A masonry contractor needs a full-body exoskeleton for its block layers: a frame worn over work clothes that helps them lift, hold and place blocks all day. The weight of block and suit should rest on the hips, not hang from the shoulders. The wearer must still squat, bend, turn and reach. When a block has to be held still, both his hands are on it, and he must be able to free himself without power. The frame follows the legs down to the calves, because a foot section is planned; this build need not reach the ground.

The contractor owns the suits and mends them in its own workshop, with hand tools and standard metric fasteners. Work is outdoors, in mortar dust and gloves. The first size suits a wearer 1.78 m tall, with 600 mm from shoulder to grip. Nothing else mates with the suit but its charger.

| Need | Target or limit |
|---|---|
| Volume | 150 suits a year |
| Held in each hand at full reach | 6.8 kg |
| Holding moment, shoulder and elbow | 40 N·m each |
| Peak lift aid, shoulder / elbow | at least 24 / 15 N·m |
| Arm speed with lift aid | at least 150°/s |
| Sink of each arm joint before it holds | at most 15° |
| Rise of each joint of an arm nobody wears | at most 45° |
| Shoulder lift / elbow / hip / knee bend | at least 120 / 120 / 100 / 110° |
| Trunk bend forward / turn | at least 30 / 25° |
| Shoulder width setting, overall | at least 30 mm |
| Depth behind the wearer's back, arms aside | at most 100 mm |
| Use on one charge | 48 h |
| Mass | at most 14 kg |
| Price | about €15,000 |

The designer's answer:

**What a block does to the frame**

A block of 6.8 kg at 600 mm gives 6.8 × 9.81 × 0.6 = 40 N·m at the shoulder. With the wearer bent fully forward, the spine's foot lies some 330 mm behind the shoulder joints, so both blocks bend it with 2 × 6.8 × 9.81 × 0.93 = 124 N·m. With an allowance for the suit's own arms I work the spine out at 150 N·m.

**Lifting without motors**

| Choice | Option | At the brief's limits | Verdict |
|---|---|---|---|
| Lift aid | Geared motors | 24 and 15 N·m at 150°/s take 63 and 39 W, or 204 W for four joints. At one-twentieth duty, 48 h need 490 Wh | Lost: 17 packs of 29 Wh, 2.5 kg before any motor |
| | Gas springs | No supply | Chosen |
| Holding | Friction brake | 40 N·m on two faces at 20 mm radius and 0.3 friction needs 3.3 kN of clamping | Lost: a small actuator can't release it |
| | Toothed wheel and piston | The piston moves 2.3 mm, unloaded | Chosen |
| Back | One rigid bar | Cannot bend 30° with the wearer | Lost |
| | Jointed column | Seven small joints share the bend | Chosen |
| Belt sides | Carbon laminate | Moulds for two hands, laid up for 150 pairs | Lost on price |
| | Printed nylon | No tooling | Chosen |

**One joint module, used four times**

Shoulder and elbow share one module layout, which also limits the contractor's spares. Two gas springs push a crosshead. Its rope runs over an idler to a crank pin at 17 mm radius.

- Shoulder: 2 × 760 N × 1.07 × 17 mm = 27.6 N·m. The 1.07 is the springs' rise in force where the lever is longest.
- Elbow: 2 × 485 N × 1.07 × 17 mm = 17.6 N·m.
- Speed: the springs run out at 50 mm/s at most, and 50 / 17 = 2.9 rad/s, or 168°/s.
- Rope: 2.5 mm HMPE, wound endless from yarn to break at about 12 kN, carries at most 1.9 kN.

With the arm hanging, the crank lies just past dead centre, so the springs hold the limb down instead of lifting it.

**Holding, and letting go**

The wheel has 36 teeth, so each joint sinks 10° at most before it holds. At 23 mm radius, 40 N·m puts 1.7 kN on a tooth. Wheel and piston are therefore hardened steel.

At 0.1 friction a loaded piston needs at least 170 N to move, while its solenoid is rated at 6 N. The lock thus frees only when the wearer has taken the load himself, which is what I want with a block overhead. The solenoids latch, so they use current only to change state. A chin switch works all four locks while both hands are busy, and a thumb slide on each joint draws the piston without power.

Joint lever and wheel turn in two 12 × 7 mm dry bushes. With the arm near level the rope pulls with 1.63 kN; if one bush took that and the tooth's 1.74 kN, 3.4 kN / 84 mm² = 40 MPa.

An empty arm would spring up. Opening the forearm cuff lets a 5 mm pin drop into one of twelve holes in each wheel, 30° apart. At 16 mm radius, 27.6 N·m shears that pin with 1.73 kN / 19.6 mm² = 88 MPa.

**Following the shoulder and the back**

Each arm hangs on three pivots (blade, swing and spread) ahead of the lift joint. Their 15 mm steel pins are sunk 11 mm into sockets, so a single bushed eye can take the arm's moment: at the blade the block gives 6.8 × 9.81 × 0.81 = 54 N·m, or 6 × 54,000 / (15 × 17²) = 75 MPa at the bush's ends, which is rated for 140 MPa. Its wear is to be tested. A clamped slot sets the width: its 22 mm of travel, swept 30° forward, gives 19 mm a side.

Seven spine joints, each on a spherical bearing, bend 5° forward, twist 4° and stretch 6 mm: 35°, 28° and 42 mm in all. Two tapered pegs per joint end the bend and the twist. At 150 N·m each peg root, 16.7 mm thick with a 5.5 mm cord hole, sees 75 N·m / 452 mm³ = 166 MPa. The 1.5 mm fillet there raises that, so its fatigue life must still be worked out. The top segment is also the housing for pack and board, which saves a backpack and keeps the depth down.

**Belt and legs**

The belt's sides hinge, and ABS stiffeners on three pairs of screws spread the load over foam. Each leg hangs from a carriage that slides 60 mm along the belt. All leg joints are free. The knee is a crossed four-bar, so that its centre moves as a knee's does. Thigh rods and bars come in graded lengths; the middle size is drawn.

**How 150 suits a year are made**

| Pieces | Material | Process and what it asks |
|---|---|---|
| Joint housings and covers, levers, arm frames, spine, yoke, shoulder links, most leg links | 7075-T6 | Milled; rounded pocket corners |
| Thigh bars and knee links; yoke shelf | 7075-T6; 6061-T6 | Laser-cut flat, then drilled |
| Belt plate, wings and couplings, spring boxes, blade plates | 6061-T6 | Milled |
| Box lids, link covers, doublers | 5052-H32, 1.21 mm | Laser-cut, flat |
| Cam wheels, pistons, pivot pins, spine studs | 42CrMo4 | Milled or turned; wheels, pistons and studs hardened |
| Thigh rods | Titanium grade 2 | Turned straight and bored; the crank sits in a milled end |
| Belt sides, forearm cuffs, cuff brackets, fairings | PA12 | Powder-printed; left and right hands cost no tooling |
| Lock tubes | ABS | Moulded: 600 a year of one shape justify a tool; drafted walls |
| Arm and thigh shells | PP | Cut flat and rolled |
| Straps, cuffs, pads | Fabric, foam | Cut and sewn |

Gas springs, solenoids, bearings, latches, buckles and the battery pack are bought.

**Wires that cross moving joints**

A 4 mm loom follows each arm, clipped to wing, shoulder link, spring box and forearm, with a free loop ahead of the wing for swing and width. Bowden cables link the cuff latches to the parking pins. The chin switch has a plug of another series, so it cannot change places with the master switch. The pack's plug is of a third series and fits no other socket. If it could change places with the charger's, the suit would still work, but the fuse would no longer protect the lock drivers, and a short could start a fire.

The pack holds 11.1 V × 2.6 Ah = 104 kJ. Setting four 12 W solenoids for 50 ms takes 2.4 J. Even one such command every 5 s for 48 h uses 83 kJ; the controller sleeps between them.

**Building and mending**

1. Press in bushes and stop pins.
2. Join belt and carriages.
3. Stack the spine on the bench, then fit pack, board, yoke, padded belt and harness.
4. Hang the shoulder links.
5. Build the joint modules, with the gas springs fitted last, at full length with the limb on its top stop.
6. Hang arms and legs with their cuffs, then lay the loom and hook up the cables.

For service, two screws open a spring box. Two M5 screws part the upper arm between its modules once the cables are unhooked. Hand tools do for the metric screws, but refilling a shoulder spring takes nitrogen at 760 N / 50 mm² = 15 MPa; the contractor has still to say whether he will keep a filling set.

**Check against the brief**

The model that follows still lacks the two-handed release without power that I ask for under the trade-offs; no suit is released before it has one.

| Target | Verdict |
|---|---|
| 6.8 kg and 40 N·m held | To be tested; every lock to be proved above 40 N·m |
| Frees himself without power, both hands on the block | Missed; each thumb slide takes one hand off it |
| Weight on the hips | To be tested; the spine rests on the belt, but while it is stretched the harness carries the load, and the straps' share must be measured |
| Lift aid 24 / 15 N·m | To be tested; 27.6 / 17.6 N·m at the joints by calculation, of which friction, cold and the suit arm's own weight take a part; if that is over 3.6 / 2.6 N·m, the springs must be stronger |
| 150°/s | To be tested; the springs allow 168°/s at the longest lever, but their damping takes more of the aid the faster they run |
| Each joint sinks at most 15° | Met, 10° of tooth pitch; with the elbow bent, both joints can add up at the hand |
| Each joint of an empty arm rises at most 45° | To be tested; the holes are 30° apart, but the pin must drop into the first that passes |
| Shoulder, elbow, hip, knee 120 / 120 / 100 / 110° | Met: 140, 135, 120, about 130° |
| Trunk 30 / 25° | Met, 35° forward / 28°, each on its own |
| Width 30 mm | Met, 2 × 22 × cos 30° = 38 mm |
| Depth 100 mm | Met, 87 mm from back pad to blade plates |
| 48 h | To be tested; the duty above takes 83 of 104 kJ, but no lock sets under 10 V, so what a cold pack gives down to there decides |
| 14 kg | To be tested; estimate 10.5 kg |
| Mortar dust, gloves | To be tested, slides and latches in gloves too; wheels and springs are covered, but lever gaps and belt track still need seals |
| €15,000 | Not costed, which must be done before release; served by springs instead of motors, repeated modules, printed nylon and a single moulded shape |
| 150 a year | Served by processes with little tooling |

**Trade-offs, and what stays open**

- Until the spine reaches its stops it carries weight only, and the wearer's back balances the block. On its bend stop, a joint must straighten a little before it can twist.
- The lift aid cannot be switched off at work; it is set through the springs' valves. With empty hands the wearer must push his arms down against it; trials must show what charge he can work with.
- With no power, the wearer must take the load off a joint and one hand off the block to reach its thumb slide. His other arm then bears the load of both hands, 2 × 40 = 80 N·m at full reach on locks meant for 40, so all four locks must get a release without power that he can work with both hands on the block, and it must be tested. Still to be worked out are what he works it with, how its cables cross the arm's pivots without a movement of the arm drawing a piston, and how one lock that is still loaded leaves the other three free to open.
- The single-eye shoulder pivots drag under full load; how much the hand feels must be measured.
- When both shoulder blades rise together, their plates touch at about 17.5°, short of the single-side stop; they need a soft stop there.
- The legs carry nothing to the ground, and the calf end has no mount yet for the foot section; the shin bracket must get one.

design.py (build123d, millimetres) builds the pieces and their assembly, and ends with product, the parts list, where each made piece names the folder of its shop programs. Part 1 of 5:

FILE: design.py
"""Masonry exoskeleton: spring-assisted arms with electric locks, on a jointed spine, a rigid belt and two passive legs."""
import functools
import math
from contextlib import contextmanager

from build123d import *


CUT, KEEP = Mode.SUBTRACT, Mode.INTERSECT
X, Y, Z = Vector(1, 0, 0), Vector(0, 1, 0), Vector(0, 0, 1)
BOTH = (-1, 1)

# Pose and ranges, in degrees from a wearer who stands straight with his arms down; the spread begins where the arm cuff lies at his chest; the ranges are estimates
POSE = {"left": dict(belt=0, blade=0, swing=-11, spread=36, lift=-28, elbow=64, slide=-14, hip=-10.5, abduct=-1, swivel=22),
        "right": dict(belt=0, blade=0, swing=-13, spread=36, lift=-18, elbow=54, slide=-14, hip=3.5, abduct=13, swivel=14)}
RANGE = dict(blade=(-5, 35), swing=(-20, 60), spread=(18, 80), lift=(-32, 140), elbow=(0, 135),
             belt=(-4, 18), slide=(-20, -4), hip=(-35, 120), abduct=(-25, 40), swivel=(-25, 35))
LOWEST = 296.1  # heights count from the wearer's soles; the suit itself begins here, at the rim of a calf cuff
KNEE_PLATE_RANGE = (-113, 3)  # from the pose; the linkage turns the shin through 130
SPINE_SWAY, SPINE_BEND, SPINE_TWIST, LUMBAR_STRETCH = 4, 5, 4, 6  # of each segment

# Fasteners, ISO 261 threads and ISO 273 clearance holes
PITCH = {2.5: 0.45, 3: 0.5, 4: 0.7, 5: 0.8, 6: 1, 8: 1.25, 10: 1.5, 12: 1.75}
CORE = {2.5: 2.05, 3: 2.5, 4: 3.3, 5: 4.2, 6: 5, 8: 6.8, 10: 8.5, 12: 10.2}
CLEAR = {2.5: 2.9, 3: 3.4, 4: 4.5, 5: 5.5, 6: 6.6, 8: 9}
CAP_HEAD = {3: (5.5, 2.5), 4: (7, 3), 5: (8.5, 4), 6: (10, 5)}  # ISO 4762: across, key
BUTTON_HEAD = {2.5: (4.7, 1.5), 3: (5.7, 2), 4: (7.6, 2.5), 5: (9.5, 3), 6: (10.5, 4)}  # ISO 7380: across, key
SUNK_HEAD = 2.24  # ISO 10642: head over thread
LEAD, RECESS = 0.3, 0.5  # lead-in of seats and bores; depth of panels and seams
RIVET_HOLE = 3.2

# Pivots: a shouldered pin, a flanged PTFE-lined bush (ISO 3547) in the eye, and a hardened stop pin in a curved track
BIG = dict(d=15, bush=17, flange=23, long=17, eye=16, thread=6, reach=10, head=22, high=4, key=8, stop=13.7, sunk=11, hollow=28)  # its shank is sunk in a socket, which takes the arm's moment
HIP = dict(d=10, bush=12, flange=18, long=12, eye=12, thread=6, reach=11, head=18, high=3, key=5, stop=11.7)
KNEE = dict(d=8, bush=10, flange=15, long=5.5, eye=4.76, thread=5, reach=9, head=12, high=2, key=4, stop=9.6)
FLANGE, END_PLAY, STOP_PIN, SMALL_STOP_PIN, HIP_STOP_PIN, AXLE, TRACK_DEPTH = 1, 0.1, 4, 3, 5, 6, 3
TIGHT, BUSH_OVERSIZE = 0.02, 0.04  # dowel holes are reamed under size; wrapped bushes come over size

# Belt, about the spine's axis at the belt's middle height; outlines are (u, v, corner radius)
SPINE_Y, BELT_Z = -163, 1064
PLATE_HALF, SEAT_Z, SEAT_UNDER, SEAT_FRONT = 67, 36, 8.5, 15
PLATE_PLAN = [(-67, -18), (0, -30, 370), (67, -18), (67, -2), (32.5, -2, 7), (32.5, 15, 9.5), (-32.5, 15, 9.5), (-32.5, -2, 7), (-67, -2)]
PLATE_BACK = [(-67, -28), (67, -28), (67, 28), (48, 29, 60), (0, 56, 70), (-48, 29, 60), (-67, 28)]
PAD_SCREW, PAD_HOLE, PAD_FLANGE = (8, 28), 8, 12  # three pairs of flanged spacers pin webbing and stiffener to the rigid belt, sunk into the foam
HIP_PAIR_Y, DOUBLER = -5.5, (34, 26, 1.21)  # a plate bonded to the stiffener takes each pair's load
BELT_WING_AT, BELT_WING_HALF, BELT_WING_SCREW, BELT_WING_SEAT, BELT_WING_TURN = (-67, -10), 28, 19, 7, 40
BELT_WING_PLAN = [(0, -8), (0, 8), (-10, 10, 20), (-48, 45, 8), (-61, 31, 8), (-10, -7, 16)]
# Each side of the belt swings on its coupling: the mouth opens to 400, and the waist strap draws the sides in, to 275 between the pads at the least
COUPLING_PIN, COUPLING_HALF, COUPLING_SCREW, COUPLING_FACES = (-48, 32), 19, (-26, 10), (1, 10)
HINGE_HALF, HINGE_ROOT, HINGE_PLAY, HINGE_HEEL, HINGE_PIN = 18, 11, 0.3, 5, (6, 50)
HINGE = dict(d=HINGE_PIN[0], bush=8, flange=12, long=8)
TONGUE_HALF = HINGE_HALF - FLANGE - HINGE_PLAY / 2
CROSS_DOWEL, CROSS_DOWEL_Y, NOSE_X = (10, 16), 24, -15  # the belt side's 44 N m pull 1.4 kN on one dowel, which bears on the nylon with 10 MPa
COUPLING_PLAN = [(4, 10, 8), (-40.5, 10, 5), (-43, 14.5, 1), (-46.5, 13, 1), (-40.5, 1, 6), (-11.5, 1, 7), (-7, -6, 7)]
TRACK_CENTRE, TRACK_R, TRACK_Z, TRACK_FROM, TRACK_TO = (40, -10), 216, 1050, 145, 212
MEMBER_THICK, MEMBER_HIGH, TRACK_ROOF = 24, 60, 20
SHOE_WIDE, SHOE_HIGH, SHOE_HALF, SHOE_Z, SHOE_SCREW, SLIDE_PLAY = 16.5, 10, 13, 6, 9, 0.35
PAD_HALF, PAD_BACK, PAD_FRONT, PAD_R, PAD_THICK, PAD_Z = 158, -148, 137, 125, 8, (1005, 1118)
WAIST_Z, STIFFENER_T, STIFFENER_Z, STIFFENER_GAP = 27, 1, (-25, 52), (233, 237)  # from the belt's middle; the stiffeners part beside the couplings

# Spine: six like vertebrae on spherical plain bearings GE 8 (ISO 12240), and the case on top
VERTEBRAE, VERTEBRA_PITCH, VERTEBRA_GAP, COLUMN_X, VERTEBRA_HALF = 6, 38, 4.5, 19.5, 31.5
VERTEBRA_PLAN = [(0, -14, 12), (7, -12, 6), (VERTEBRA_HALF, -12, 11.9), (VERTEBRA_HALF, 12, 11.9), (10, 12, 6), (6, 15, 5)]  # one half
BALL_BORE, BALL_D, BALL_RACE, BALL_WIDE, RACE_WIDE, RACE_SEAT = 8, 13, 16, 8, 5, 15.97
DISC_D, DISC_BORE, DISC_HIGH, CORD_HOLE, BALL_SEAT = 23.5, 16.4, 5, 5.5, (15, 3)
# Two tapered pegs under each segment stand in stepped bores of the one below. Up to their stops the column carries weight only and follows the wearer's back,
# which balances the load as it does without the suit. Their tips lie along the bores' walls at the end of a bend, and their roots meet them at the end of a twist, at any stretch.
PEG_ROOT, PEG_NECK, PEG_TIP, PEG_MOUTH, PEG_BORE = (16.7, 7), (13.2, 12), (11.5, 23), (19.5, 12.5), (17, 25.5)  # diameter, and depth under the seat
PEG_FILLET = 1.5
LUMBAR_STUD = dict(sunk=14, collar=9, long=19, head=12, high=1.5, groove=4.2, neck=6.6)  # hardened; the ball rises to the collar
STUD_SCREW = 7  # under the seat; the set screw's tip stands in the stud's groove
LUMBAR_SPRING = dict(outer=10.6, wire=0.7, coils=3, free=13, fitted=LUMBAR_STUD["long"] - BALL_WIDE)
CASE_HALF, CASE_HIGH, CASE_FRONT, CASE_BACK, CASE_WALL, CASE_ROOM, CASE_STEP = 34, 144, 22, -22, 2, (26, 133), 16
CASE_SCREWS = [(s * 14, z) for s in BOTH for z in (138.5,)] + [(s * 26, 20) for s in BOTH]
BOARD_W, BOARD_H, BOARD_T, BOARD_Z, BOARD_POST = 60, 84, 1.6, 76, 4
BOARD_HOLES = [(x * 25.5, y * 37.5) for x in BOTH for y in BOTH]
PACK = (56, 19, 69)  # three 18650 cells side by side
SLEEVE_ROWS = [(1180, 35, 33.5, 40), (1209, 36, 33.5, 42), (1238, 41, 33, 46), (1267, 55, 31, 51), (1296, 53, 33, 56), (1325, 48, 39, 60),
               (1354, 48, 41, 62), (1383, 50, 41, 63), (1412, 48, 42, 61), (1441, 47, 42, 59), (1470, 48, 42, 57)]  # z, half width at the seam and at the crest, depth
CLOTH = 1.5

# Yoke and shoulder blades; the blade's frame runs along its sweep
SHELF_T, YOKE_BACK, YOKE_THICK, YOKE_SCREW = 4.76, -17, 14, 17
SHELF_PLAN = [(-131, -34, 5), (-60, -33, 200), (0, -46, 120), (60, -33, 200), (131, -34, 5), (128, -17, 5), (105, 0, 40), (50, 22, 30), (-50, 22, 30), (-105, 0, 40), (-128, -17, 5)]
SHELF_WINDOW = [(43, -15, 4), (102, -15, 4), (102, -5, 4), (43, 17, 4)]  # under the yoke and ahead of it
PANEL_Y, SWITCH_X, SOCKET_X, LOOM_X, LOOM_D, CLIP_RISE, GLANDS = 10, -8, 9, 23, 4, 4, (10, 8)
LOOM_SLEEVE = 12
# Ahead of each wing the loom hangs in a loop, which the swing and the width setting draw out: places and headings
LOOM_LOOP = [((-102, 45, 30), (-0.1, 0.8, -1)), ((-120, 50, 9), (-1, -0.3, -0.2)), ((-133, 42, 14), (-0.6, -0.8, 1)), ((-121, 38, 58), (-0.2, 0.9, 1))]
TOE_X, TOE_HIGH, TOE_REACH = (30, 38), 19, 37
BLADE_PIVOT, BLADE_SWEEP, BLADE_ORIGIN = (-43, -180, 1512), 30, (-27, -20, 0)
WING_BOSS, REST_X = 17.5, 94  # at its lowest the wing lies on a screw head on the yoke
WING_WEB = [(-143, 8, 3), (-80, 0, 150), (-6, -WING_BOSS, 3), (18, -WING_BOSS), (18, 16), (12, 16, 5), (12, 27, 6), (24, 35, 8), (24, 60, 12), (-10, 60, 20), (-24, 52, 20), (-70, 52, 30), (-100, 46, 60), (-143, 51, 3)]
WING_STEP = [(-143, 8, 3), (-80, 0, 150), (-6, -WING_BOSS, 3), (8, -WING_BOSS), (8, 15), (-10, 37.8, 6), (-88, 37.8, 2), (-74, 20, 4), (-143, 25, 3)]
WING_BEAM = [(-143, 8, 3), (-80, 0, 150), (-6, -WING_BOSS, 3), (0, -WING_BOSS), (0, 4), (-28, 3, 40), (-75, 14, 120), (-143, 18, 3)]
WING_WINDOW = [(-132, 30, 3), (-88, 26, 3), (-96, 39, 3), (-132, 43, 3)]
WING_DIMPLES, WING_HOLES, BLADE_PIN_HOLE = [(-35, -1), (-34, 9)], [(-111, 11), (-78, 7.5)], (-25, 13)
WING_POCKET = [(-138, 9.3, 4), (-80, 2.1, 100), (-27, -9.8, 5), (-27, 35, 5), (-82, 35, 3.5), (-68, 16.5, 2), (-138, 22, 4)]
BEAM_POCKET = [(-120, 7.3, 3.2), (-80, 2.5, 100), (-42, -5.7, 3.5), (-42, 3.8, 3.5), (-75, 11.7, 100), (-120, 14.4, 3.2)]
BLADE_T, WEB_Y, ANCHOR_SCREWS = 8, (20, 26), [(-137.5, 31), (-137.5, 44)]
BLADE_OUTLINE = [(-70, 58, 5), (-70, 36, 12), (-52, 18, 40), (-24, 6, 16), (0, 29, 20), (27, 39, 14), (53, 74, 9), (43, 89, 8), (26, 75, 6), (10, 78, 16), (-30, 58, 30)]
BLADE_LOOP = [(32, 55, 2.5), (47, 75, 3.5), (42, 82, 3.5), (33, 73, 3), (25, 69, 2.5)]
KNOB_AT, BLADE_SCREW, BLADE_SINK, WIDTH_SETTING = (3, 48), (-20, 26), 2, 22
BENT_LINK = [(32, 41, 5), (32, 55, 5), (10, 58, 20), (-70, 58, 6), (-86, 74, 20), (-138, 74, 6), (-138, 58, 6), (-101, 58, 10), (-84, 38, 14), (10, 38, 20)]
SWING_AT, BRIDGE_SCREWS, BRIDGE_EYE = (-120, 6, 75), [(-46, 45), (-24, 45)], (-34, 64)
BRIDGE_FOOT = 19.6  # it takes in the whole root of the bridge's arm, which the elastic bends all day
LUG_AT, ELASTIC_D = (-128, -66, 1596), 12
KNUCKLE, KNUCKLE_R, LINK_T, LIFT_AXIS = (-30, 108, -43), 17, 12, (0, 48, -12)
LINK_FLANK = [(4, 30), (-2, KNUCKLE[1] - FLANGE)]
# Swing and spread end on a dog that is milled on one link and runs in a groove of the other: 100 N at the hand give 190 MPa on its end and 180 in its foot
DOG_R, DOG_W, DOG_HALF, DOG_HIGH, SPREAD_DOG = 14.3, 5, 12, 5.5, 74
LINK_CAP_R, LINK_SLOPE, LINK_PANEL, LINK_COVER, LINK_SCREW = 18.5, -36, (63.5, -19.6), (36, 13), 14.5

# Arm joint module: z is the axis, outward; y runs to the arm's middle; the spring box lies at +x
UPPER_ARM, HAND = 290, 310  # shoulder to elbow, and on to the wearer's grip; the frames also bolt together at 310 and 330, with longer leads
HUB_R, CHAMBER_R, TAIL_Y, SPLIT_Z, FLOOR_Z, BASE_Z = 26, 24.5, (25, 46), -15.3, -31.6, -39.5
COVER_DOWEL = (21, 39)
TAIL_SCREWS = [(s * 10, y) for s in BOTH for y in (30, 41)]
DISC_R, DISC_SCREW_R, AXLE_PIP = 18.5, 15.3, (5, 3.5)
JOINT = dict(d=12, bush=14, flange=20, long=7)  # the joint rocks in two PTFE-lined bushes, at 40 MPa under springs and lock together
LEVER_Z, LEVER_R, ROPE_Z = (-31, -21), 23, -18.2
STOP_R, STOP_ANGLE, ARM_STOP_PIN, ARM_STOP_SUNK = 18.5, 30, 5, 7  # the stop pin is pressed into a hole through the housing's floor
NECK_LOWER, NECK_UPPER, NECK_FILLET = (3, 8), (-22, 5), 1.5  # the shoulder lever's neck: each edge and its hollow's radius, and the fillets at the knuckle
LEVER_POCKET = dict(lift=(265, 375), elbow=(35, 145))
TEETH, RATCHET_R, TOOTH_FLANK, TOOTH_LAND, FIRST_TOOTH, ROOT_R, RATCHET_T = 36, 23.5, 1.1, 1.7, 5, 0.82, 6.35  # land and first tooth in degrees
WHEEL_TOP = SPLIT_Z + RATCHET_T
JOURNAL, INNER_JOURNAL, OUTER_JOURNAL = 11.97, (LEVER_Z[0], -38), (WHEEL_TOP, -2)  # shoulder, end
INNER_SEAT, OUTER_SEAT = LEVER_Z[0] - END_PLAY - FLANGE, WHEEL_TOP + END_PLAY + FLANGE  # where the bushes' flanges lie
ROPE_D = 2.5  # HMPE, wound endless and served like a bow's cable, with an eye at each end; it breaks at 12 kN and carries 1.9 kN at most
CRANK_R, CRANK_PIN, CRANK_BUSH = 17, 8, (10, 5.5)
THIMBLE_ROOT, THIMBLE_RIM, THIMBLE_W = 6, 8, 5.4  # the rope's eye lies in a grooved thimble, which is pressed on the crank pin's bush
EYE_ROOM, SKIRT_R = 27, 28.2  # 1.5 clear of the eye
CAM_R, CAM_SQUARE, CAM_SPIGOT, CAM_SCREW, OVER_CENTRE = 9.6, 15, 5.5, 13.5, 0.4
LOBE_R = CAM_R + ROPE_D / 2
CAM_THROW = LOBE_R + OVER_CENTRE  # with the limb hanging the crank is past its dead centre, and the lobe holds the rope just beyond the axis: the springs keep the limb down
CAM_PHASE, SENSE = dict(lift=103, elbow=289), dict(lift=1, elbow=-1)  # of the lobe with the limb hanging, and the way it turns as the limb rises; the crank leads it by 90
# Each latch of the forearm cuff holds the sprung pin of one joint out by a Bowden cable. Before the cuff can open, both pins are let go,
# and each drops into the next of a ring of holes in its cam wheel: an empty limb rises 30 degrees at most
PARK_R, PARK_PIN, PARK_THREAD, PARK_STROKE, PARK_COLLAR, PARK_HOLES = 16, 5, 8, 4, (10, 1.5), 12
PARKED, BOWDEN_D, BOWDEN_Z, LATCH_SWING, LATCH_PIVOT = dict(lift=0, elbow=2), 2.5, 7, 80, (8, 0, 7)
BOWDEN_INLET, LATCH_CRANK = dict(lift=30, elbow=270), (10, -8.7, 4.6)
PISTON_W, PISTON_TIP, PISTON_END, PISTON_STROKE, RELEASE_Y, RELEASE_STEM, RELEASE_SEAT = 10, 24.3, 50, 2.3, 35, 6, 2
PISTON_LIP, PLUNGER_HEAD, LOST_MOTION = 2, 2, 2.4  # the plunger's head floats in a T-slot, so a tooth lifts the piston its 1.5 and leaves the plunger alone
PISTON_Z = SPLIT_Z + 0.05 + RATCHET_T / 2
SOLENOID_D, SOLENOID_Y, TUBE_R, TIE = 19, (58, 108), 15, (15.5, -20)
TUBE_WALL, TUBE_DRAFT, GUSSET_Z = 2, 0.01, -9  # draft as a slope
GUSSET_WINDOW = [(17.5, 48.5, 0.6), (22.5, 48.5, 0.6), (17.5, 64, 0.6)]
IDLER_AT, IDLER_R, IDLER_RIM, IDLER_W, IDLER_HUB, GROOVE_R = (32, 21), 12, 13.2, 5.4, 7.5, 1.5
NEEDLES = (8, 12, 10)  # drawn cup HK 0810, 3.9 kN static; it carries 2.3 kN
BOX_X, BOX_HALF, BOX_END, BOX_SCREW = (33, 54), 24, dict(lift=178, elbow=144), (36, 11)
SPRING_X, SPRING_SEAT, SPRING_Z, SPRING_D, SPRING_ROD, SPRING_STUD = IDLER_AT[0] + IDLER_R, 30, 12.5, 19, 8, 8
BOX_FLOOR = SPRING_X - SPRING_D / 2 - 0.1
LUG_SCREW, LUG_SEAT, LID_T, LID_SEAM, LID_SCREW_Y, CROSSHEAD_T = (-16.5, -5.5), 45, 1.21, 13, 24, 12
LID_SLOT, GUARD_T = (SPRING_SEAT + 4, -6, BOX_END["elbow"] - 16, 6), 1
BOX_SCALLOPS, BOX_NOTCHES, BOX_BUMPER = (52, 82, 112, 142), (58, 96), (15, 9, 88)  # along each box; the bumper's diameter, height and place
# Two gas springs a joint give 27.5 N m at the shoulder and 17.5 at the elbow just above level, where they are pressed in to 7% over their rating.
# That is their full charge: by their valves they are let down, and filled again, to suit wearer and block.
# They run out at 50 mm/s at most, which is 170 degrees a second where the crank's lever is longest, and end on their own oil cushions.
SPRING = dict(lift=dict(newtons=760, stroke=40, tube=66, longest=112), elbow=dict(newtons=485, stroke=30, tube=56, longest=92))
FRAME_EDGE = [(15, 24, 4), (15, 48, 10), (11, 58, 10), (11, 184.5, 4)]
FRAME_T, LAP_T, FRAME_HOLES, CUFF_SCREWS = 8, 7, (117, 137, 157, 173), (65, 90)
FRAME_SIDE = [(20, -FRAME_T / 2), (94, -FRAME_T / 2, 7), (102, -LAP_T, 12), (161.5, -LAP_T, 2), (166, -FRAME_T / 2, 7), (190, -FRAME_T / 2),
              (190, 0), (103.5, 0, 7), (96, FRAME_T / 2, 7), (20, FRAME_T / 2)]  # joggled, so that the lap keeps nearly the whole section

# Arm cuffs, in the limb's frame: x inward, y forward, z up the limb
ARM_AXIS, ARM_CUFF_Z, ARM_R, SHELL, THIN_SHELL = (80, -5), (-250, -150), 52, 3, 2
ARM_SLOTS, ARM_SLOT_ANGLE, ARM_SLOT_SPAN = (-172, -200, -228), 255, 18
ARM_RIVETS = [(215, z) for z in (-162, -176, -207, -235)]
BRACKET_T = 5  # where the bracket reaches behind the arm and carries it
FOREARM_AXIS, FOREARM_ROWS, FOREARM_WALL = (81, -13), [(-62, 50), (-102, 50), (-145, 45), (-190, 39)], 3
LEVER_SCREWS, FOREARM_SCREWS, LINK_X, LINK_END, LINK_HALF = (-52, -76), (-116, -140), (22.5, 29.5), -155, 15
T_NUT = (6.5, 13, 5)  # barrel, flange, length; its flange lies inside the cuff
LATCHES, LATCH_ANGLE = [(-88, 51), (-158, 46)], 285  # z, radius of the seat
LATCH_SCREWS = [(x, y * 10.5) for x in (-8.5, 1.5) for y in BOTH]
CUFF_GAP, FLAP_FROM, FLAP_T = (302, 314), 345, 1.2  # beyond its gap the cuff is a thin flap, which bends wide open to let the arm in
HOOKS, HOOK_T, BAIL_WIRE = (22, 27.5, 33, 38.5), 3.2, 2  # each latch's bail takes one of four hooks
SADDLE_Z, SADDLE_HALF, SADDLE_RIVET, SADDLE_T, SADDLE_BACK = (-101, -73), 66, 48, 2, (28, 19)
WRIST_SCREW = (172, -178)  # angle, z
BOWDEN_WAY = sum(FOREARM_SCREWS) / 2  # the Bowden cables pass under the link in a groove of the cuff
CRADLE = (4, 228)  # below its liner the cuff's wall grows inward by so much, toward this angle: that side carries the forearm to the link
FOLD = 22  # both cuffs stay behind this angle from the limb, so that the elbow can close

# Legs, in the middle size: rods and bars are made in graded lengths, and chosen for the wearer
HIP_Z, HIP_X, ABDUCT_DROP, ROD_CRANK, ROD_TOP, ROD_LONG, ROD_SPIGOT, CROSS_PIN = 1032, -12, 42, 9, 36, 102, (13, 20), 15
ROD_BORE, SPIGOT_FILLET = 92, 0.38  # the rod end's spigot is bonded and pinned in the hollow rod; 200 N at the cuff give it 180 MPa, and the rod 90
SLEEVE_LONG, SWIVEL_D, SWIVEL_STOP, SLEEVE_SCREWS = 37, 10, 9.5, [(24, -8), (27, -27)]
KNEE_AT, BAR_T, BLOCK_T = (16, -54, -263), 7.94, 10
THIGH_BAR = [(15, -1, 4), (15, -40, 60), (-13, -150, 60), (-15, -206, 5), (7, -206, 5), (9, -152, 60), (37, -42, 60), (37, -1, 4)]
HANGER_SCREWS, BARREL_AT, BARREL_SLOPE = [(50, 66), (50.5, 84)], (34, 17), -30
KNEE_A, KNEE_B, KNEE_C, KNEE_D = (26, -6), (0, 0), (15, -71), (-34, -67)  # a crossed four-bar: plate B to C, link A to D
KNEE_EYE_R, KNEE_NOSE, KNEE_BOSS = 13, (27, -28, 9), (9.5, 3.5)
SHIN_JOINT, SHIN_LINK, SHIN_SCREWS = (-22, -123), 24, [(-8, -186), (12, -196)]
THIGH_AXIS, THIGH_R, THIGH_HIGH = (103, -42, -88), 82, 136
CALF_AXIS, CALF_R, CALF_HIGH = (82, -10, -219), 71, 100
CUFF_T, WEBBING, WIDE_WEBBING, THIGH_STRAP_Z, THIGH_KNOB_SEAT = 3, 25, 50, (37, -41), 11
THIGH_RIVETS = [(a, z) for a in (121, 184) for z in (-48, 48)]
FAIRING_SLOTS = [([(6, -118), (-11, -131)], 3.5), ([(-20, -60), (-21, -78)], 1.5)]
CALF_RIVETS = [(a, z) for a in (85, 189) for z in (-34, 0)]

# Harness
BACK_PAD_T, BACK_SCREW, BACK_ROWS = 3, 17, (18, 112)  # two rows of screws, so that the case leans with the harness
BACK_PAD = [(37, 1180, 3), (38, 1215, 40), (45, 1238, 20), (66, 1258, 14), (62, 1335, 30), (64, 1395, 30), (56, 1440, 14), (122, 1448, 12), (122, 1492, 12)]
CHEST_HALF, CHEST_FRONT, CHEST_R, CHEST_Z, BAND_T = 152, 88, 92, (1262, 1326), 2
STRAP_X, STRAP_W, STRAP_T, STRAP_TOP, UNDERARM_Z = 94, 50, 3, 1540, 1362
ADJUSTER_ANGLE, CHIN_ANGLE, CHIN_LEAD = 20, 50, 2.5
BAR_R, BAR_BACK, BAR_Z, PLY, BUCKLE_HALF, BUCKLE_NIP, SEWN_TAB = 2, 7, 4.5, 0.1, 30, 27, (-20, -12)  # a ladder lock's bar and sewing tab, from its nip
TAILS = dict(waist=140, chest=100, underarm=50, shoulder=35, thigh=22)  # what is left to let out or to pull on
WRAP_GAP, HOOK_ROOT, HOOK_LAP, LOOP_LONG, TAPE_T = 30, 25, 55, 70, 1  # a hook strap closes each limb wrap across a gap, 30 tighter or looser
WRAPS = {"Arm": (ARM_R, 110, WEBBING), "Thigh": (THIGH_R, 30, 2 * WIDE_WEBBING), "Calf": (CALF_R, 30, WIDE_WEBBING)}  # radius, angle of the gap, width of the tapes
BINDING_W, BINDING_T, BINDING_FROM = 5, 0.6, 198
BAND_TAPER = [(200, WIDE_WEBBING / 2), (-36, WIDE_WEBBING / 2), (-60, 33), (200, 33)]  # what is cut off each edge of the chest band and its tail, for the buckle


# ---------------------------------------------------------------- sketch and feature helpers
def polar(r, angle, z=0):
    return Vector(r * math.cos(math.radians(angle)), r * math.sin(math.radians(angle)), z)


def facing(at, out, along=None):
    """A place whose z points out of the work."""
    return Plane(Vector(at), x_dir=along, z_dir=Vector(out)).location


def radial(r, angle, z):
    """A place on a cylinder about z: its z points outward, its x round the cylinder."""
    return facing(polar(r, angle, z), polar(1, angle), polar(1, angle + 90))


def corners(points, close=True):
    """A polygon through (u, v) or (u, v, radius), its corners rounded."""
    spots, runs = [Vector(p[:2]) for p in points], []
    for k, p in enumerate(points):
        here = spots[k]
        if len(p) < 3:
            runs.append((here, None, here))
            continue
        back, on = (spots[k - 1] - here).normalized(), (spots[(k + 1) % len(spots)] - here).normalized()
        half = math.radians(back.get_angle(on)) / 2
        leg = p[2] / math.tan(half)
        runs.append((here + back * leg, here + (back + on).normalized() * (p[2] / math.sin(half) - p[2]), here + on * leg))
    return chained(runs, close)


def around(circles):
    """An outline drawn taut, counter-clockwise, round (u, v, radius); a negative radius is a hollow, none a corner."""
    spots, sides = [Vector(c[:2]) for c in circles], []
    for k, c in enumerate(circles):
        n = (k + 1) % len(circles)
        gap = spots[n] - spots[k]
        sides.append(math.degrees(math.atan2(gap.Y, gap.X) - math.acos((c[2] - circles[n][2]) / gap.length)))
    runs = []
    for k, (_, _, r) in enumerate(circles):
        turn = (sides[k] - sides[k - 1]) % 360 - 360 * (r < 0)
        runs.append((spots[k] + polar(r, sides[k - 1]), spots[k] + polar(r, sides[k - 1] + turn / 2) if r else None, spots[k] + polar(r, sides[k])))
    return chained(runs, True)


def chained(runs, close):
    edges = []
    for k, (start, middle, end) in enumerate(runs):
        if middle is not None:
            edges.append(Edge.make_three_point_arc(start, middle, end))
        following = runs[(k + 1) % len(runs)][0]
        if (close or k + 1 < len(runs)) and (following - end).length > 1e-6:
            edges.append(Edge.make_line(end, following))
    return Wire(edges)


def oblong(u0, v0, u1, v1, r=0):
    return corners([(u, v, r) if r else (u, v) for u, v in ((u0, v0), (u1, v0), (u1, v1), (u0, v1))])


def circle(r, u=0, v=0):
    return Wire.make_circle(r, Plane((u, v, 0)))


def sector(r0, r1, a0, a1):
    middle = (a0 + a1) / 2
    return chained([[polar(r1, a) for a in (a0, middle, a1)], [polar(r0, a) for a in (a1, middle, a0)]], True)


def ribbon(path, thick):
    """The section of a band that lies to the left of a path of (u, v, radius)."""
    spots, inner = [Vector(p[:2]) for p in path], []
    ways = [(b - a).normalized() for a, b in zip(spots, spots[1:])]
    for k, p in enumerate(path):
        a, b = ways[max(k - 1, 0)], ways[min(k, len(ways) - 1)]
        q = spots[k] + Z.cross(a + b) * (thick / (1 + a.dot(b)))
        inner.append((q.X, q.Y, p[2] - math.copysign(thick, a.cross(b).Z)) if len(p) > 2 else (q.X, q.Y))
    return corners([*path, *inner[::-1]])


def slab(outline, axis, low, high, mode=Mode.ADD, at=Location()):
    """Extrudes an outline along x (drawn in y, z), y (in x, z) or z (in x, y)."""
    plane, way = {"x": (Plane.YZ, X), "y": (Plane.XZ, Y), "z": (Plane.XY, Z)}[axis]
    sketch = at * Pos(way * low) * plane.location * Face(outline)
    extrude(sketch, high - low, dir=turned_by(at, way), mode=mode)


def turned_by(place, way):
    return (place * Pos(Vector(way))).position - place.position


def spun(profile, mode=Mode.ADD, at=Location()):
    """Revolves (radius, z) about the z of a place."""
    revolve(at * Plane.XZ.location * Face(corners(profile)), Axis(at.position, turned_by(at, Z)), mode=mode)


def rims(part, axis, ends=(0, -1)):
    """The outer edges of the first and the last face along an axis."""
    levels = part.faces().filter_by(axis).group_by(axis)
    return [edge for end in ends for face in levels[end] for edge in face.outer_wire().edges()]


def hole(at, d, depth, lead=0):
    mouth = [(d / 2, -lead), (d / 2 + lead, 0)] if lead else [(d / 2, 0)]
    spun([(0, 0), (0, -depth), (d / 2, -depth), *mouth], CUT, at)


def tapped(at, d, depth):
    """A blind thread, with its core hole two pitches deeper."""
    floor = -depth - 2 * PITCH[d]
    spun([(0, 0), (0, floor), (CORE[d] / 2, floor), (CORE[d] / 2, -depth), (d / 2, -depth), (d / 2, 0)], CUT, at)


def countersunk(at, d, depth):
    hole(at, CLEAR[d], depth, (SUNK_HEAD * d - CLEAR[d]) / 2)


def curved_slot(r, a0, a1, wide):
    half, (a0, a1) = wide / 2, sorted((a0, a1))
    ends = [polar(r, a) + polar(half, a + s * 90) for a, s in ((a1, 1), (a0, -1))]
    out, back = [[polar(r + s * half, a) for a in (a0, (a0 + a1) / 2, a1)][::s] for s in (1, -1)]
    return chained([out, (out[2], ends[0], back[0]), back, (back[2], ends[1], out[0])], True)


def track(at, r, a0, a1, pin=STOP_PIN):
    """The curved groove in which a stop pin runs from one angle to the other, above the place."""
    slab(curved_slot(r, a0, a1, pin + 0.2), "z", 0, TRACK_DEPTH, CUT, at)


def dog(at, angle):
    slab(curved_slot(DOG_R, angle - DOG_HALF, angle + DOG_HALF, DOG_W), "z", 0, DOG_HIGH, at=at)


def dog_track(at, *ends):
    """The groove in which a dog's middle runs from one angle to the other; the place lies on the dog's foot."""
    slab(curved_slot(DOG_R, min(ends) - DOG_HALF, max(ends) + DOG_HALF, DOG_W + 0.2), "z", FLANGE, DOG_HIGH + 0.5, CUT, at)


def eye(at, size):
    """The bush seat of a pivot; the place lies on the face of the link that holds the pin."""
    hole(at * facing((0, 0, FLANGE), -Z), size["bush"], size["eye"], LEAD)


def pin_socket(at, boss=False):
    """The socket of a shoulder pin; in a thin link, a boss behind it holds the thread."""
    deep = BIG["sunk"] + BIG["reach"]
    if boss:
        spun([(0, -1), (10, -1), (10, 1 - deep), (9, -deep), (0, -deep)], at=at)
        hole(at, BIG["thread"], deep)
    hole(at, BIG["d"], BIG["sunk"], LEAD)


def stop_pin_hole(at, r, angle, pin=STOP_PIN):
    hole(at * Pos(polar(r, angle)), pin - TIGHT, 2 * pin - 1, LEAD)


def hexagon(key):
    return corners([tuple(polar(key / math.sqrt(3), 60 * k))[:2] for k in range(6)])


def other_hand(piece, about=Plane.YZ):
    with BuildPart() as part:
        add(piece)
        mirror(about=about, mode=Mode.REPLACE)
    return part.part


# ---------------------------------------------------------------- frames that pieces share
SWEPT = Pos(BLADE_ORIGIN) * Rot(0, 0, -BLADE_SWEEP)  # the blade's frame, from its pivot
BLADE_HINGE = facing((0, 0, 0), -Y, X)
SUNK = Pos(0, 0, -BIG["sunk"])  # the floor of a shoulder pin's socket
SWING_HINGE = facing((0, 0, 0), -Z, polar(1, -BLADE_SWEEP))
SPREAD_HINGE = facing((0, 0, 0), -Y, X)
HIP_HINGE = facing((HIP_X, 0, 0), -X, -Z)
LINK_SIDE = facing((-KNUCKLE_R, *LINK_PANEL), -X, turned_by(Rot(LINK_SLOPE, 0, 0), Y))
LEVER_MID = sum(LEVER_Z) / 2
MODULE = dict(lift=facing((LEVER_MID, 0, 0), -X, Y), elbow=facing((LEVER_MID, 0, 0), -X, -Y))  # in the limb's frame
BARREL = Pos(0, *BARREL_AT) * Rot(BARREL_SLOPE, 0, 0)
RACK = Pos(8, 0, 6.5) * Rot(0, 35, 0)  # the plane of a latch's bail, in the latch's frame
CASE_Z = BELT_Z + SEAT_Z + VERTEBRAE * VERTEBRA_PITCH
SHELF_Z = CASE_Z + CASE_HIGH
BACK_Y = SPINE_Y + CASE_FRONT


def rope_run(joint, angle):
    """The rope's heading to the idler and its lever on the joint: from the crank pin or, past the dead centre, off the lobe."""
    hand, lobe = SENSE[joint], CAM_PHASE[joint] + SENSE[joint] * angle
    for centre, r in ((polar(CRANK_R, lobe + hand * 90), 0), (polar(CAM_THROW, lobe), LOBE_R)):
        gap = Vector(IDLER_AT) - centre
        heading = math.degrees(math.atan2(gap.Y, gap.X) - math.asin((IDLER_R - hand * r) / gap.length))
        lever = r + centre.dot(polar(1, heading - hand * 90))
        if lever >= -OVER_CENTRE:
            break
    return heading, lever


def spring_length(joint, angle):
    """The springs are longest with the limb raised; lowering it draws the rope in."""
    return round(SPRING[joint]["longest"] - sum(math.radians(rope_run(joint, a + 0.5)[1]) for a in range(angle, RANGE[joint][1])), 1)


def lid_screws(joint):
    return LID_SCREW_Y, BOX_END[joint] - 4


# ---------------------------------------------------------------- belt
def make_belt_plate():
    with BuildPart() as part:
        slab(corners(PLATE_PLAN), "z", -BELT_WING_HALF, 50)
        slab(corners(PLATE_BACK), "y", -30, 20, KEEP)
        slab(oblong(-70, -16, 70, 20), "z", SEAT_Z, 60, CUT)
        slab(oblong(-70, -30, 70, SEAT_UNDER), "y", -2, 20, CUT)
        for half, low, high, floor in ((64, -13, SEAT_UNDER, -15.5), (52, -25.5, SEAT_UNDER, -17.5), (30, -25.5, SEAT_UNDER, -20), (22, -25.5, SEAT_UNDER, -23)):
            slab(oblong(-half, low, half, high, 7), "y", floor, 0, CUT)  # lightening pockets
        slab(oblong(-8, 0, 8, 24, 5), "y", -20, SEAT_FRONT, CUT)
        spine_seat(SEAT_Z, SEAT_UNDER)
        for s in BOTH:
            slab(oblong(s * 38, -5, s * 52, 25, 5), "y", -17.5, 0, CUT)
            tapped(facing((s * PAD_SCREW[0], SEAT_FRONT, PAD_SCREW[1]), Y), 4, 8.5)
            for z in BOTH:
                tapped(facing((s * PLATE_HALF, BELT_WING_AT[1], z * BELT_WING_SCREW), X * s), 5, 11)
    return part.part


def make_belt_wing():
    fork = Pos(*COUPLING_PIN) * Rot(0, 0, -BELT_WING_TURN)
    with BuildPart() as part:
        slab(corners(BELT_WING_PLAN), "z", -BELT_WING_HALF, BELT_WING_HALF)
        slab(oblong(-30, -30, HINGE_ROOT, 30), "z", -HINGE_HALF, HINGE_HALF, CUT, fork)
        slab(oblong(14, -12.5, 50, 12.5, 7), "y", -4.5, 25, CUT, fork)  # lightening pocket
        hole(Pos(*COUPLING_PIN, BELT_WING_HALF), *HINGE_PIN, LEAD)
        hole(Pos(*COUPLING_PIN, 0), 5, BELT_WING_HALF)
        for z in BOTH:
            hole(facing((0, 0, z * BELT_WING_SCREW), X), CLEAR[5], 10)
            slab(circle(4.9, 0, z * BELT_WING_SCREW), "x", -34, -BELT_WING_SEAT, CUT)
    return part.part


def make_belt_coupling():
    """Its two heels meet the root of the wing's fork at the ends of the swing."""
    reach, lean = math.hypot(HINGE_HEEL, HINGE_ROOT), math.degrees(math.atan2(HINGE_HEEL, HINGE_ROOT))
    heels = [polar(reach, s * lean - end - BELT_WING_TURN) for s, end in zip(BOTH, RANGE["belt"][::-1])]
    back, front = COUPLING_FACES
    with BuildPart() as part:
        slab(corners([*[(heel.X, heel.Y) for heel in heels], *COUPLING_PLAN]), "z", -COUPLING_HALF, COUPLING_HALF)
        for s in BOTH:
            slab(circle(HINGE_ROOT + 2), "z", *sorted((s * TONGUE_HALF, s * COUPLING_HALF)), CUT)
            hole(facing((0, 0, s * TONGUE_HALF), Z * s), HINGE["bush"], TONGUE_HALF, LEAD)
            countersunk(facing((COUPLING_SCREW[0], back, s * COUPLING_SCREW[1]), -Y), 5, front - back)
    return part.part


COUPLING_AT = Vector(BELT_WING_AT) + Vector(COUPLING_PIN) + Vector(0, SPINE_Y, BELT_Z)
TRACK_AT = Vector(*TRACK_CENTRE, TRACK_Z)
END_CAP = Rot(0, 0, TRACK_FROM - 180) * Pos(-TRACK_R, 0, 0)
END_CAP_SCREW, CAP_PLUG = (-9, 41), 9.1
HIP_PAIR = facing((-PAD_HALF, HIP_PAIR_Y, BELT_Z + WAIST_Z), X, Y)


@functools.cache
def make_belt_member():
    inner, outer, nose = TRACK_R - MEMBER_THICK / 2, TRACK_R + MEMBER_THICK / 2, Pos(COUPLING_AT - TRACK_AT)
    half, last, rear, hip = SHOE_WIDE / 2 + SLIDE_PLAY, 180 + RANGE["slide"][1] + SHOE_HALF, Rot(0, 0, TRACK_TO), Pos(-TRACK_AT) * HIP_PAIR
    with BuildPart() as part:
        slab(sector(inner, outer, TRACK_FROM, TRACK_TO), "z", 0, MEMBER_HIGH)
        fillet(part.edges().filter_by(GeomType.CIRCLE), 3.5)
        slab(corners([(-13, MEMBER_HIGH + 1), (1, MEMBER_HIGH + 1), (1, 34)]), "x", inner - 3, outer + 1, CUT, rear)
        slab(corners([(-19, 6, 1), (-7, 6, 1), (-7, 30, 1)]), "x", outer - 1.2, outer, CUT, rear)
        slab(corners([(-36, COUPLING_FACES[1]), (NOSE_X, COUPLING_FACES[1]), (NOSE_X, 33, 6), (-38, 60), (-42, 40)]), "z", -COUPLING_HALF, COUPLING_HALF, at=nose)
        slab(corners([(32, -COUPLING_HALF), (62, -COUPLING_HALF), (62, TRACK_Z - BELT_Z), (54, TRACK_Z - BELT_Z)]), "x", -45, NOSE_X, CUT, nose)  # the nose runs out into a closed floor
        slab(around([(s * PAD_SCREW[0], 0, 6.5) for s in BOTH]), "z", TRACK_CENTRE[0] + PAD_HALF - inner - 1, 0, at=hip)
        slab(sector(TRACK_R - half, TRACK_R + half, TRACK_FROM - 1, last), "z", SHOE_Z, SHOE_Z + SHOE_HIGH + SLIDE_PLAY, CUT)
        slab(sector(TRACK_R - 4.4, TRACK_R + 5, TRACK_FROM - 1, last), "z", -1, SHOE_Z, CUT)
        slab(sector(TRACK_R - 10, TRACK_R + 10, TRACK_FROM - 1, TRACK_TO - 6), "z", TRACK_ROOF, MEMBER_HIGH - 3, CUT)
        for s in BOTH:  # flats that the cap's plug bears on
            slab(oblong(s * CAP_PLUG, -18, s * 11, -0.5), "z", TRACK_ROOF - 1, MEMBER_HIGH - 2.5, at=END_CAP)
        slab(sector(TRACK_R - 7, TRACK_R + 9, last + 1.5, TRACK_TO - 6), "z", 5, TRACK_ROOF, CUT)
        for s in BOTH:
            x, z = COUPLING_SCREW[0], s * COUPLING_SCREW[1]
            hole(nose * facing((x, COUPLING_FACES[1], z), -Y), CLEAR[5], 23)
            hole(nose * facing((NOSE_X, CROSS_DOWEL_Y, z), X), CROSS_DOWEL[0], NOSE_X - x + CROSS_DOWEL[1] / 2, 0.5)
            hole(hip * Pos(s * PAD_SCREW[0], 0), 5, 10)
        countersunk(END_CAP * facing((MEMBER_THICK / 2 + 0.5, *END_CAP_SCREW), X), 4, 6)
    return part.part


def make_belt_member_right():
    return other_hand(make_belt_member())


def make_track_cap():
    """Closes the track; its lower tongue stops the shoe."""
    tongue = (TRACK_R - 4) * math.tan(math.radians(180 + RANGE["slide"][0] - SHOE_HALF - TRACK_FROM))
    with BuildPart() as part:
        slab(oblong(-MEMBER_THICK / 2, 0, MEMBER_THICK / 2, MEMBER_HIGH, 4), "y", 0, 6)
        fillet(rims(part, Axis.Y, [-1]), 3)
        slab(oblong(0.3 - CAP_PLUG, TRACK_ROOF + 0.3, CAP_PLUG, MEMBER_HIGH - 3.3, 3), "y", -16, 0)
        slab(oblong(-4, SHOE_Z + 1, 4, SHOE_Z + 10, 2), "y", -round(tongue, 1), 0)
        hole(facing((CAP_PLUG, *END_CAP_SCREW), X), 5, 2 * CAP_PLUG)
    return part.part


def make_slide_shoe():
    with BuildPart() as part:
        slab(sector(TRACK_R - SHOE_WIDE / 2, TRACK_R + SHOE_WIDE / 2, 180 - SHOE_HALF, 180 + SHOE_HALF), "z", 0, SHOE_HIGH, at=Pos(TRACK_R, 0))
        chamfer(rims(part, Axis.Z), 0.5)
        for s in BOTH:
            countersunk(Pos(0, s * SHOE_SCREW, SHOE_HIGH), 4, SHOE_HIGH)
    return part.part


def reeved(at, along, thick=CLOTH):
    """A strap's way through a ladder lock whose nip lies at a point: from its tail under the nip, up, round the bar, and back underneath."""
    top = BAR_Z + BAR_R
    turns = ((BAR_R - BAR_BACK, PLY, 2 * thick), (BAR_R - BAR_BACK, top, BAR_R), (-BAR_R - BAR_BACK, top, BAR_R), (-BAR_R - BAR_BACK, 0, thick))
    return [(*tuple(Vector(at) + along * u + along.cross(Z) * v)[:2], r) for u, v, r in turns]


def arc_corner(centre, r, a0, a1):
    """The corner of a path that runs on a circle from one angle to another."""
    return (*tuple(Vector(centre) + polar(r / math.cos(math.radians(a1 - a0) / 2), (a0 + a1) / 2))[:2], r)


def run_off(centre, r, angle, long=5):
    """Where a path ends that leaves a circle on its tangent."""
    return tuple(Vector(centre) + polar(r, angle) + polar(long, angle + 90))[:2]


def strap_tail(centre, r, angle, long):
    """The free end of a strap, from its tip; it lies on the strap itself, round a circle."""
    tip = angle + math.degrees(long / r)
    return [run_off(centre, r + PLY, tip), arc_corner(centre, r + PLY, angle, tip)]


def both_halves(half):
    return [*half, *[(-p[0], *p[1:]) for p in half[::-1]]]

def waist_pairs(inset):
    """The middles of the three pairs of screws on such a face, looking inward: left hip, back, right hip."""
    left, right = [facing((s * (PAD_HALF - inset), HIP_PAIR_Y, WAIST_Z), X * -s, Y) for s in BOTH]
    return left, facing((0, PAD_BACK + inset, PAD_SCREW[1]), Y, X), right


PAIR_HOLES = [circle(PAD_HOLE / 2, s * PAD_SCREW[0]) for s in BOTH]
PAIR_WINDOW = [oblong(-DOUBLER[0] / 2 - 0.4, -DOUBLER[1] / 2 - 0.4, DOUBLER[0] / 2 + 0.4, DOUBLER[1] / 2 + 0.4, 6)]
PAD_INSET, PAD_CENTRE, STIFFENER_R = CLOTH + STIFFENER_T, (PAD_R - PAD_HALF, PAD_BACK + PAD_R), PAD_R - CLOTH
WAIST_STRAP = dict(path=both_halves([*strap_tail((PAD_R - PAD_HALF, PAD_FRONT - PAD_R), PAD_R, 90, TAILS["waist"]), *reeved((-BUCKLE_NIP, PAD_FRONT), -X), (-PAD_HALF, PAD_FRONT, PAD_R), arc_corner(PAD_CENTRE, PAD_R, 180, 270)]),
                   thick=CLOTH, z=(WAIST_Z - WIDE_WEBBING / 2, WAIST_Z + WIDE_WEBBING / 2), pairs=waist_pairs(0), cuts=PAIR_HOLES)
WAIST_STIFFENER = dict(path=both_halves([run_off(PAD_CENTRE, STIFFENER_R, STIFFENER_GAP[1], -2), arc_corner(PAD_CENTRE, STIFFENER_R, STIFFENER_GAP[1], 270)]),
                       thick=STIFFENER_T, z=STIFFENER_Z, pairs=waist_pairs(CLOTH)[1:2], cuts=PAIR_HOLES)
HIP_STIFFENER = dict(path=[(CLOTH - PAD_HALF, PAD_FRONT - PAD_R), arc_corner(PAD_CENTRE, STIFFENER_R, 180, STIFFENER_GAP[0]), run_off(PAD_CENTRE, STIFFENER_R, STIFFENER_GAP[0], 2)],
                     thick=STIFFENER_T, z=STIFFENER_Z, pairs=waist_pairs(CLOTH)[:1], cuts=PAIR_HOLES)
WAIST_PAD = dict(path=both_halves([(-BUCKLE_HALF, PAD_FRONT - CLOTH), (PAD_INSET - PAD_HALF, PAD_FRONT - CLOTH, STIFFENER_R), arc_corner(PAD_CENTRE, PAD_R - PAD_INSET, 180, 270)]),
                 thick=PAD_THICK, z=[z - BELT_Z for z in PAD_Z], pairs=waist_pairs(PAD_INSET), cuts=PAIR_WINDOW)
SPACER_LONG = PAD_INSET + DOUBLER[2] + FLANGE


def make_waist_layer(path, thick, z, pairs, cuts):
    with BuildPart() as part:
        slab(ribbon(path, thick), "z", *z)
        for place in pairs:
            for outline in cuts:
                slab(outline, "z", 0, thick, CUT, place)
    return part.part


def make_waist_strap():
    """One length of webbing through all six screws, with a tail at each side of the buckle; it closes on girths from 920 to 1200."""
    return make_waist_layer(**WAIST_STRAP)


def make_waist_stiffener():
    """Spreads the suit's weight from the screws over the foam"""
    return make_waist_layer(**WAIST_STIFFENER)


def make_hip_stiffener():
    return make_waist_layer(**HIP_STIFFENER)


def make_hip_stiffener_right():
    return other_hand(make_hip_stiffener())


def make_waist_pad():
    return make_waist_layer(**WAIST_PAD)


def make_belt_doubler():
    wide, high, thick = DOUBLER
    with BuildPart() as part:
        slab(oblong(-wide / 2, -high / 2, wide / 2, high / 2, 6), "z", 0, thick)
        for outline in PAIR_HOLES:
            slab(outline, "z", 0, thick, CUT)
    return part.part


# ---------------------------------------------------------------- spine
def spine_seat(z, under, deeper=0):
    """What carries the next segment: a boss for its ball, the stud's socket and set screw, and the pegs' bores over the cords' holes."""
    across, high = BALL_SEAT
    slab(circle(across / 2), "z", z, z + high)
    hole(Pos(0, 0, z + high), BALL_BORE, LUMBAR_STUD["sunk"] + 2, LEAD)
    hole(facing((0, SEAT_FRONT, z - STUD_SCREW), Y), 4, SEAT_FRONT)
    for s in BOTH:
        for d, depth in (PEG_MOUTH, (PEG_BORE[0], PEG_BORE[1] + deeper), (CORD_HOLE, z - under)):
            hole(Pos(s * COLUMN_X, 0, z), d, depth)


def peg_flank():
    """From the tip to the foot of the root's fillet."""
    tip, neck, root = [(d / 2, -depth) for d, depth in (PEG_TIP, PEG_NECK, PEG_ROOT)]
    return [tip, (*neck, 6), root, (root[0], VERTEBRA_GAP, PEG_FILLET), (root[0] + PEG_FILLET, VERTEBRA_GAP)]


def spine_socket():
    """What sits on the segment below: the seat of the bearing's outer ring, and the two pegs."""
    under = facing((0, 0, VERTEBRA_GAP), -Z)
    hole(under, RACE_SEAT, RACE_WIDE, LEAD)
    hole(under, 14.5, 12)
    for s in BOTH:
        spun([(0, -PEG_TIP[1]), *peg_flank(), (0, VERTEBRA_GAP)], at=Pos(s * COLUMN_X, 0))


def make_vertebra():
    with BuildPart() as part:
        slab(corners([*VERTEBRA_PLAN, *[(-x, y, r) for x, y, r in VERTEBRA_PLAN[:0:-1]]]), "z", VERTEBRA_GAP, VERTEBRA_PITCH)
        chamfer(rims(part, Axis.Z, [-1]), 0.5)
        spine_socket()
        slab(oblong(-8, 12, 8, 27, 4), "y", -20, 20, CUT)
        spine_seat(VERTEBRA_PITCH, -PEG_TIP[1], deeper=1.5)
        for s in BOTH:
            slab(oblong(-3.5, 12, 3.5, 25, 3.4), "x", *sorted((s * (VERTEBRA_HALF - 0.8), s * VERTEBRA_HALF)), CUT)
    return part.part


def make_spine_disc():
    with BuildPart() as part:
        slab(circle(DISC_D / 2), "z", 0, DISC_HIGH)
        hole(Pos(0, 0, DISC_HIGH), DISC_BORE, DISC_HIGH)  # stretched onto its peg
    return part.part


def stud_outline():
    """The stud from its tip to its head; z = 0 is the ball's seat."""
    size, r, stop = LUMBAR_STUD, BALL_BORE / 2 - 0.02, BALL_WIDE + LUMBAR_STRETCH
    collar, head, under = size["collar"] / 2, size["head"] / 2, size["long"]
    return [(r - LEAD, -size["sunk"]), (r, LEAD - size["sunk"]), (r, stop), (collar, stop), (collar, under), (head, under), (head, under + size["high"])]


def make_lumbar_stud():
    outline, middle, half = stud_outline(), -BALL_SEAT[1] - STUD_SCREW, LUMBAR_STUD["groove"] / 2
    with BuildPart() as part:
        spun([(0, outline[0][1]), *outline, (0, outline[-1][1])])
        spun([(r, middle + s * half) for s in BOTH for r in (LUMBAR_STUD["neck"] / 2, BALL_BORE)[::s]], CUT)
    return part.part


def make_lumbar_spring():
    return make_coil(LUMBAR_SPRING["outer"], LUMBAR_SPRING["wire"], LUMBAR_SPRING["fitted"])


def make_spine_case():
    """The spine's top member, which holds pack and board"""
    low, high = CASE_ROOM
    with BuildPart() as part:
        slab(corners([(-VERTEBRA_HALF, VERTEBRA_GAP), (VERTEBRA_HALF, VERTEBRA_GAP), (CASE_HALF, 24, 10), (CASE_HALF, CASE_HIGH), (-CASE_HALF, CASE_HIGH), (-CASE_HALF, 24, 10)]), "y", CASE_BACK, CASE_FRONT)
        slab(oblong(CASE_WALL - CASE_HALF, low, CASE_HALF - CASE_WALL, high, 5), "y", CASE_BACK, CASE_FRONT - CASE_WALL, CUT)
        for s in BOTH:
            slab(circle(4.5, s * BACK_SCREW, BACK_ROWS[1]), "y", CASE_FRONT - 11, CASE_FRONT)
        spine_socket()
        slab(oblong(-11, 11, 11, low - 1.5, 5), "y", CASE_BACK, CASE_FRONT, CUT)
        slab(corners([(-40, 0), (40, 0), (40, CASE_STEP), (21.5, CASE_STEP, 3), (21.5, low - 1.5, 5), (-21.5, low - 1.5, 5), (-21.5, CASE_STEP, 3), (-40, CASE_STEP)]), "y", CASE_BACK, -12, CUT)
        slab(oblong(-40, 0, 40, BACK_ROWS[0] - 4.5), "y", 12, CASE_FRONT, CUT)
        slab(oblong(-10, CASE_BACK + 2, 10, 0, 5), "z", high + 2, CASE_HIGH, CUT)
        slab(oblong(-28.5, PANEL_Y - 8, 28.5, PANEL_Y + 8, 5), "z", high - 1, CASE_HIGH, CUT)
        for x, z in CASE_SCREWS:
            tapped(facing((x, CASE_BACK, z), -Y), 3, 7)
        for s in BOTH:
            hole(facing((s * COLUMN_X, 0, -PEG_TIP[1]), -Z), CORD_HOLE, PEG_TIP[1] + low + 1)
            hole(Pos(s * YOKE_SCREW, YOKE_BACK + YOKE_THICK / 2, CASE_HIGH), 6, CASE_HIGH - high + 1)
            for z in BACK_ROWS:
                tapped(facing((s * BACK_SCREW, CASE_FRONT, z), Y), 4, 7.5)
    return part.part


def make_case_lid():
    with BuildPart() as part:
        slab(oblong(-CASE_HALF, CASE_STEP - 2, CASE_HALF, CASE_HIGH - 0.5, 3), "y", -3, 0)
        fillet(rims(part, Axis.Y, [0]), 2)
        for x, z in CASE_SCREWS:
            countersunk(facing((x, -3, z), -Y), 3, 3)
        for x in (-20, -14, -8):  # the sounder is heard through these and the sleeve
            hole(facing((x, -3, CASE_ROOM[0] + 4), -Y), 3, 3)
        for x, z in BOARD_HOLES:
            slab(circle(4, x, BOARD_Z + z), "y", 0, BOARD_POST)
            hole(facing((x, BOARD_POST, BOARD_Z + z), Y), 4, 5.5)
    return part.part


def make_lock_board():
    with BuildPart() as part:
        slab(oblong(-BOARD_W / 2, -BOARD_H / 2, BOARD_W / 2, BOARD_H / 2), "z", 0, BOARD_T)
        for x, y in BOARD_HOLES:
            hole(Pos(x, y, BOARD_T), 3.2, BOARD_T)
    return part.part


def sleeve_last(grow, past):
    """The body that the sleeve is drawn over, grown by the cloth and run on past its seam and hems."""
    sections = []
    for k, (z, seam, crest, depth) in enumerate(SLEEVE_ROWS):
        z += past * ((k == len(SLEEVE_ROWS) - 1) - (k == 0)) - CASE_Z
        lean = (seam - crest) / depth
        wide, deep = seam + grow * math.hypot(1, lean), depth + grow
        half = [(wide + 6 * lean, 6), (wide - deep * lean, -deep, 20 + grow)]
        sections.append(Pos(0, 0, z) * corners([*[(-p[0], *p[1:]) for p in half], *half[::-1]]))
    return Solid.make_loft(sections)
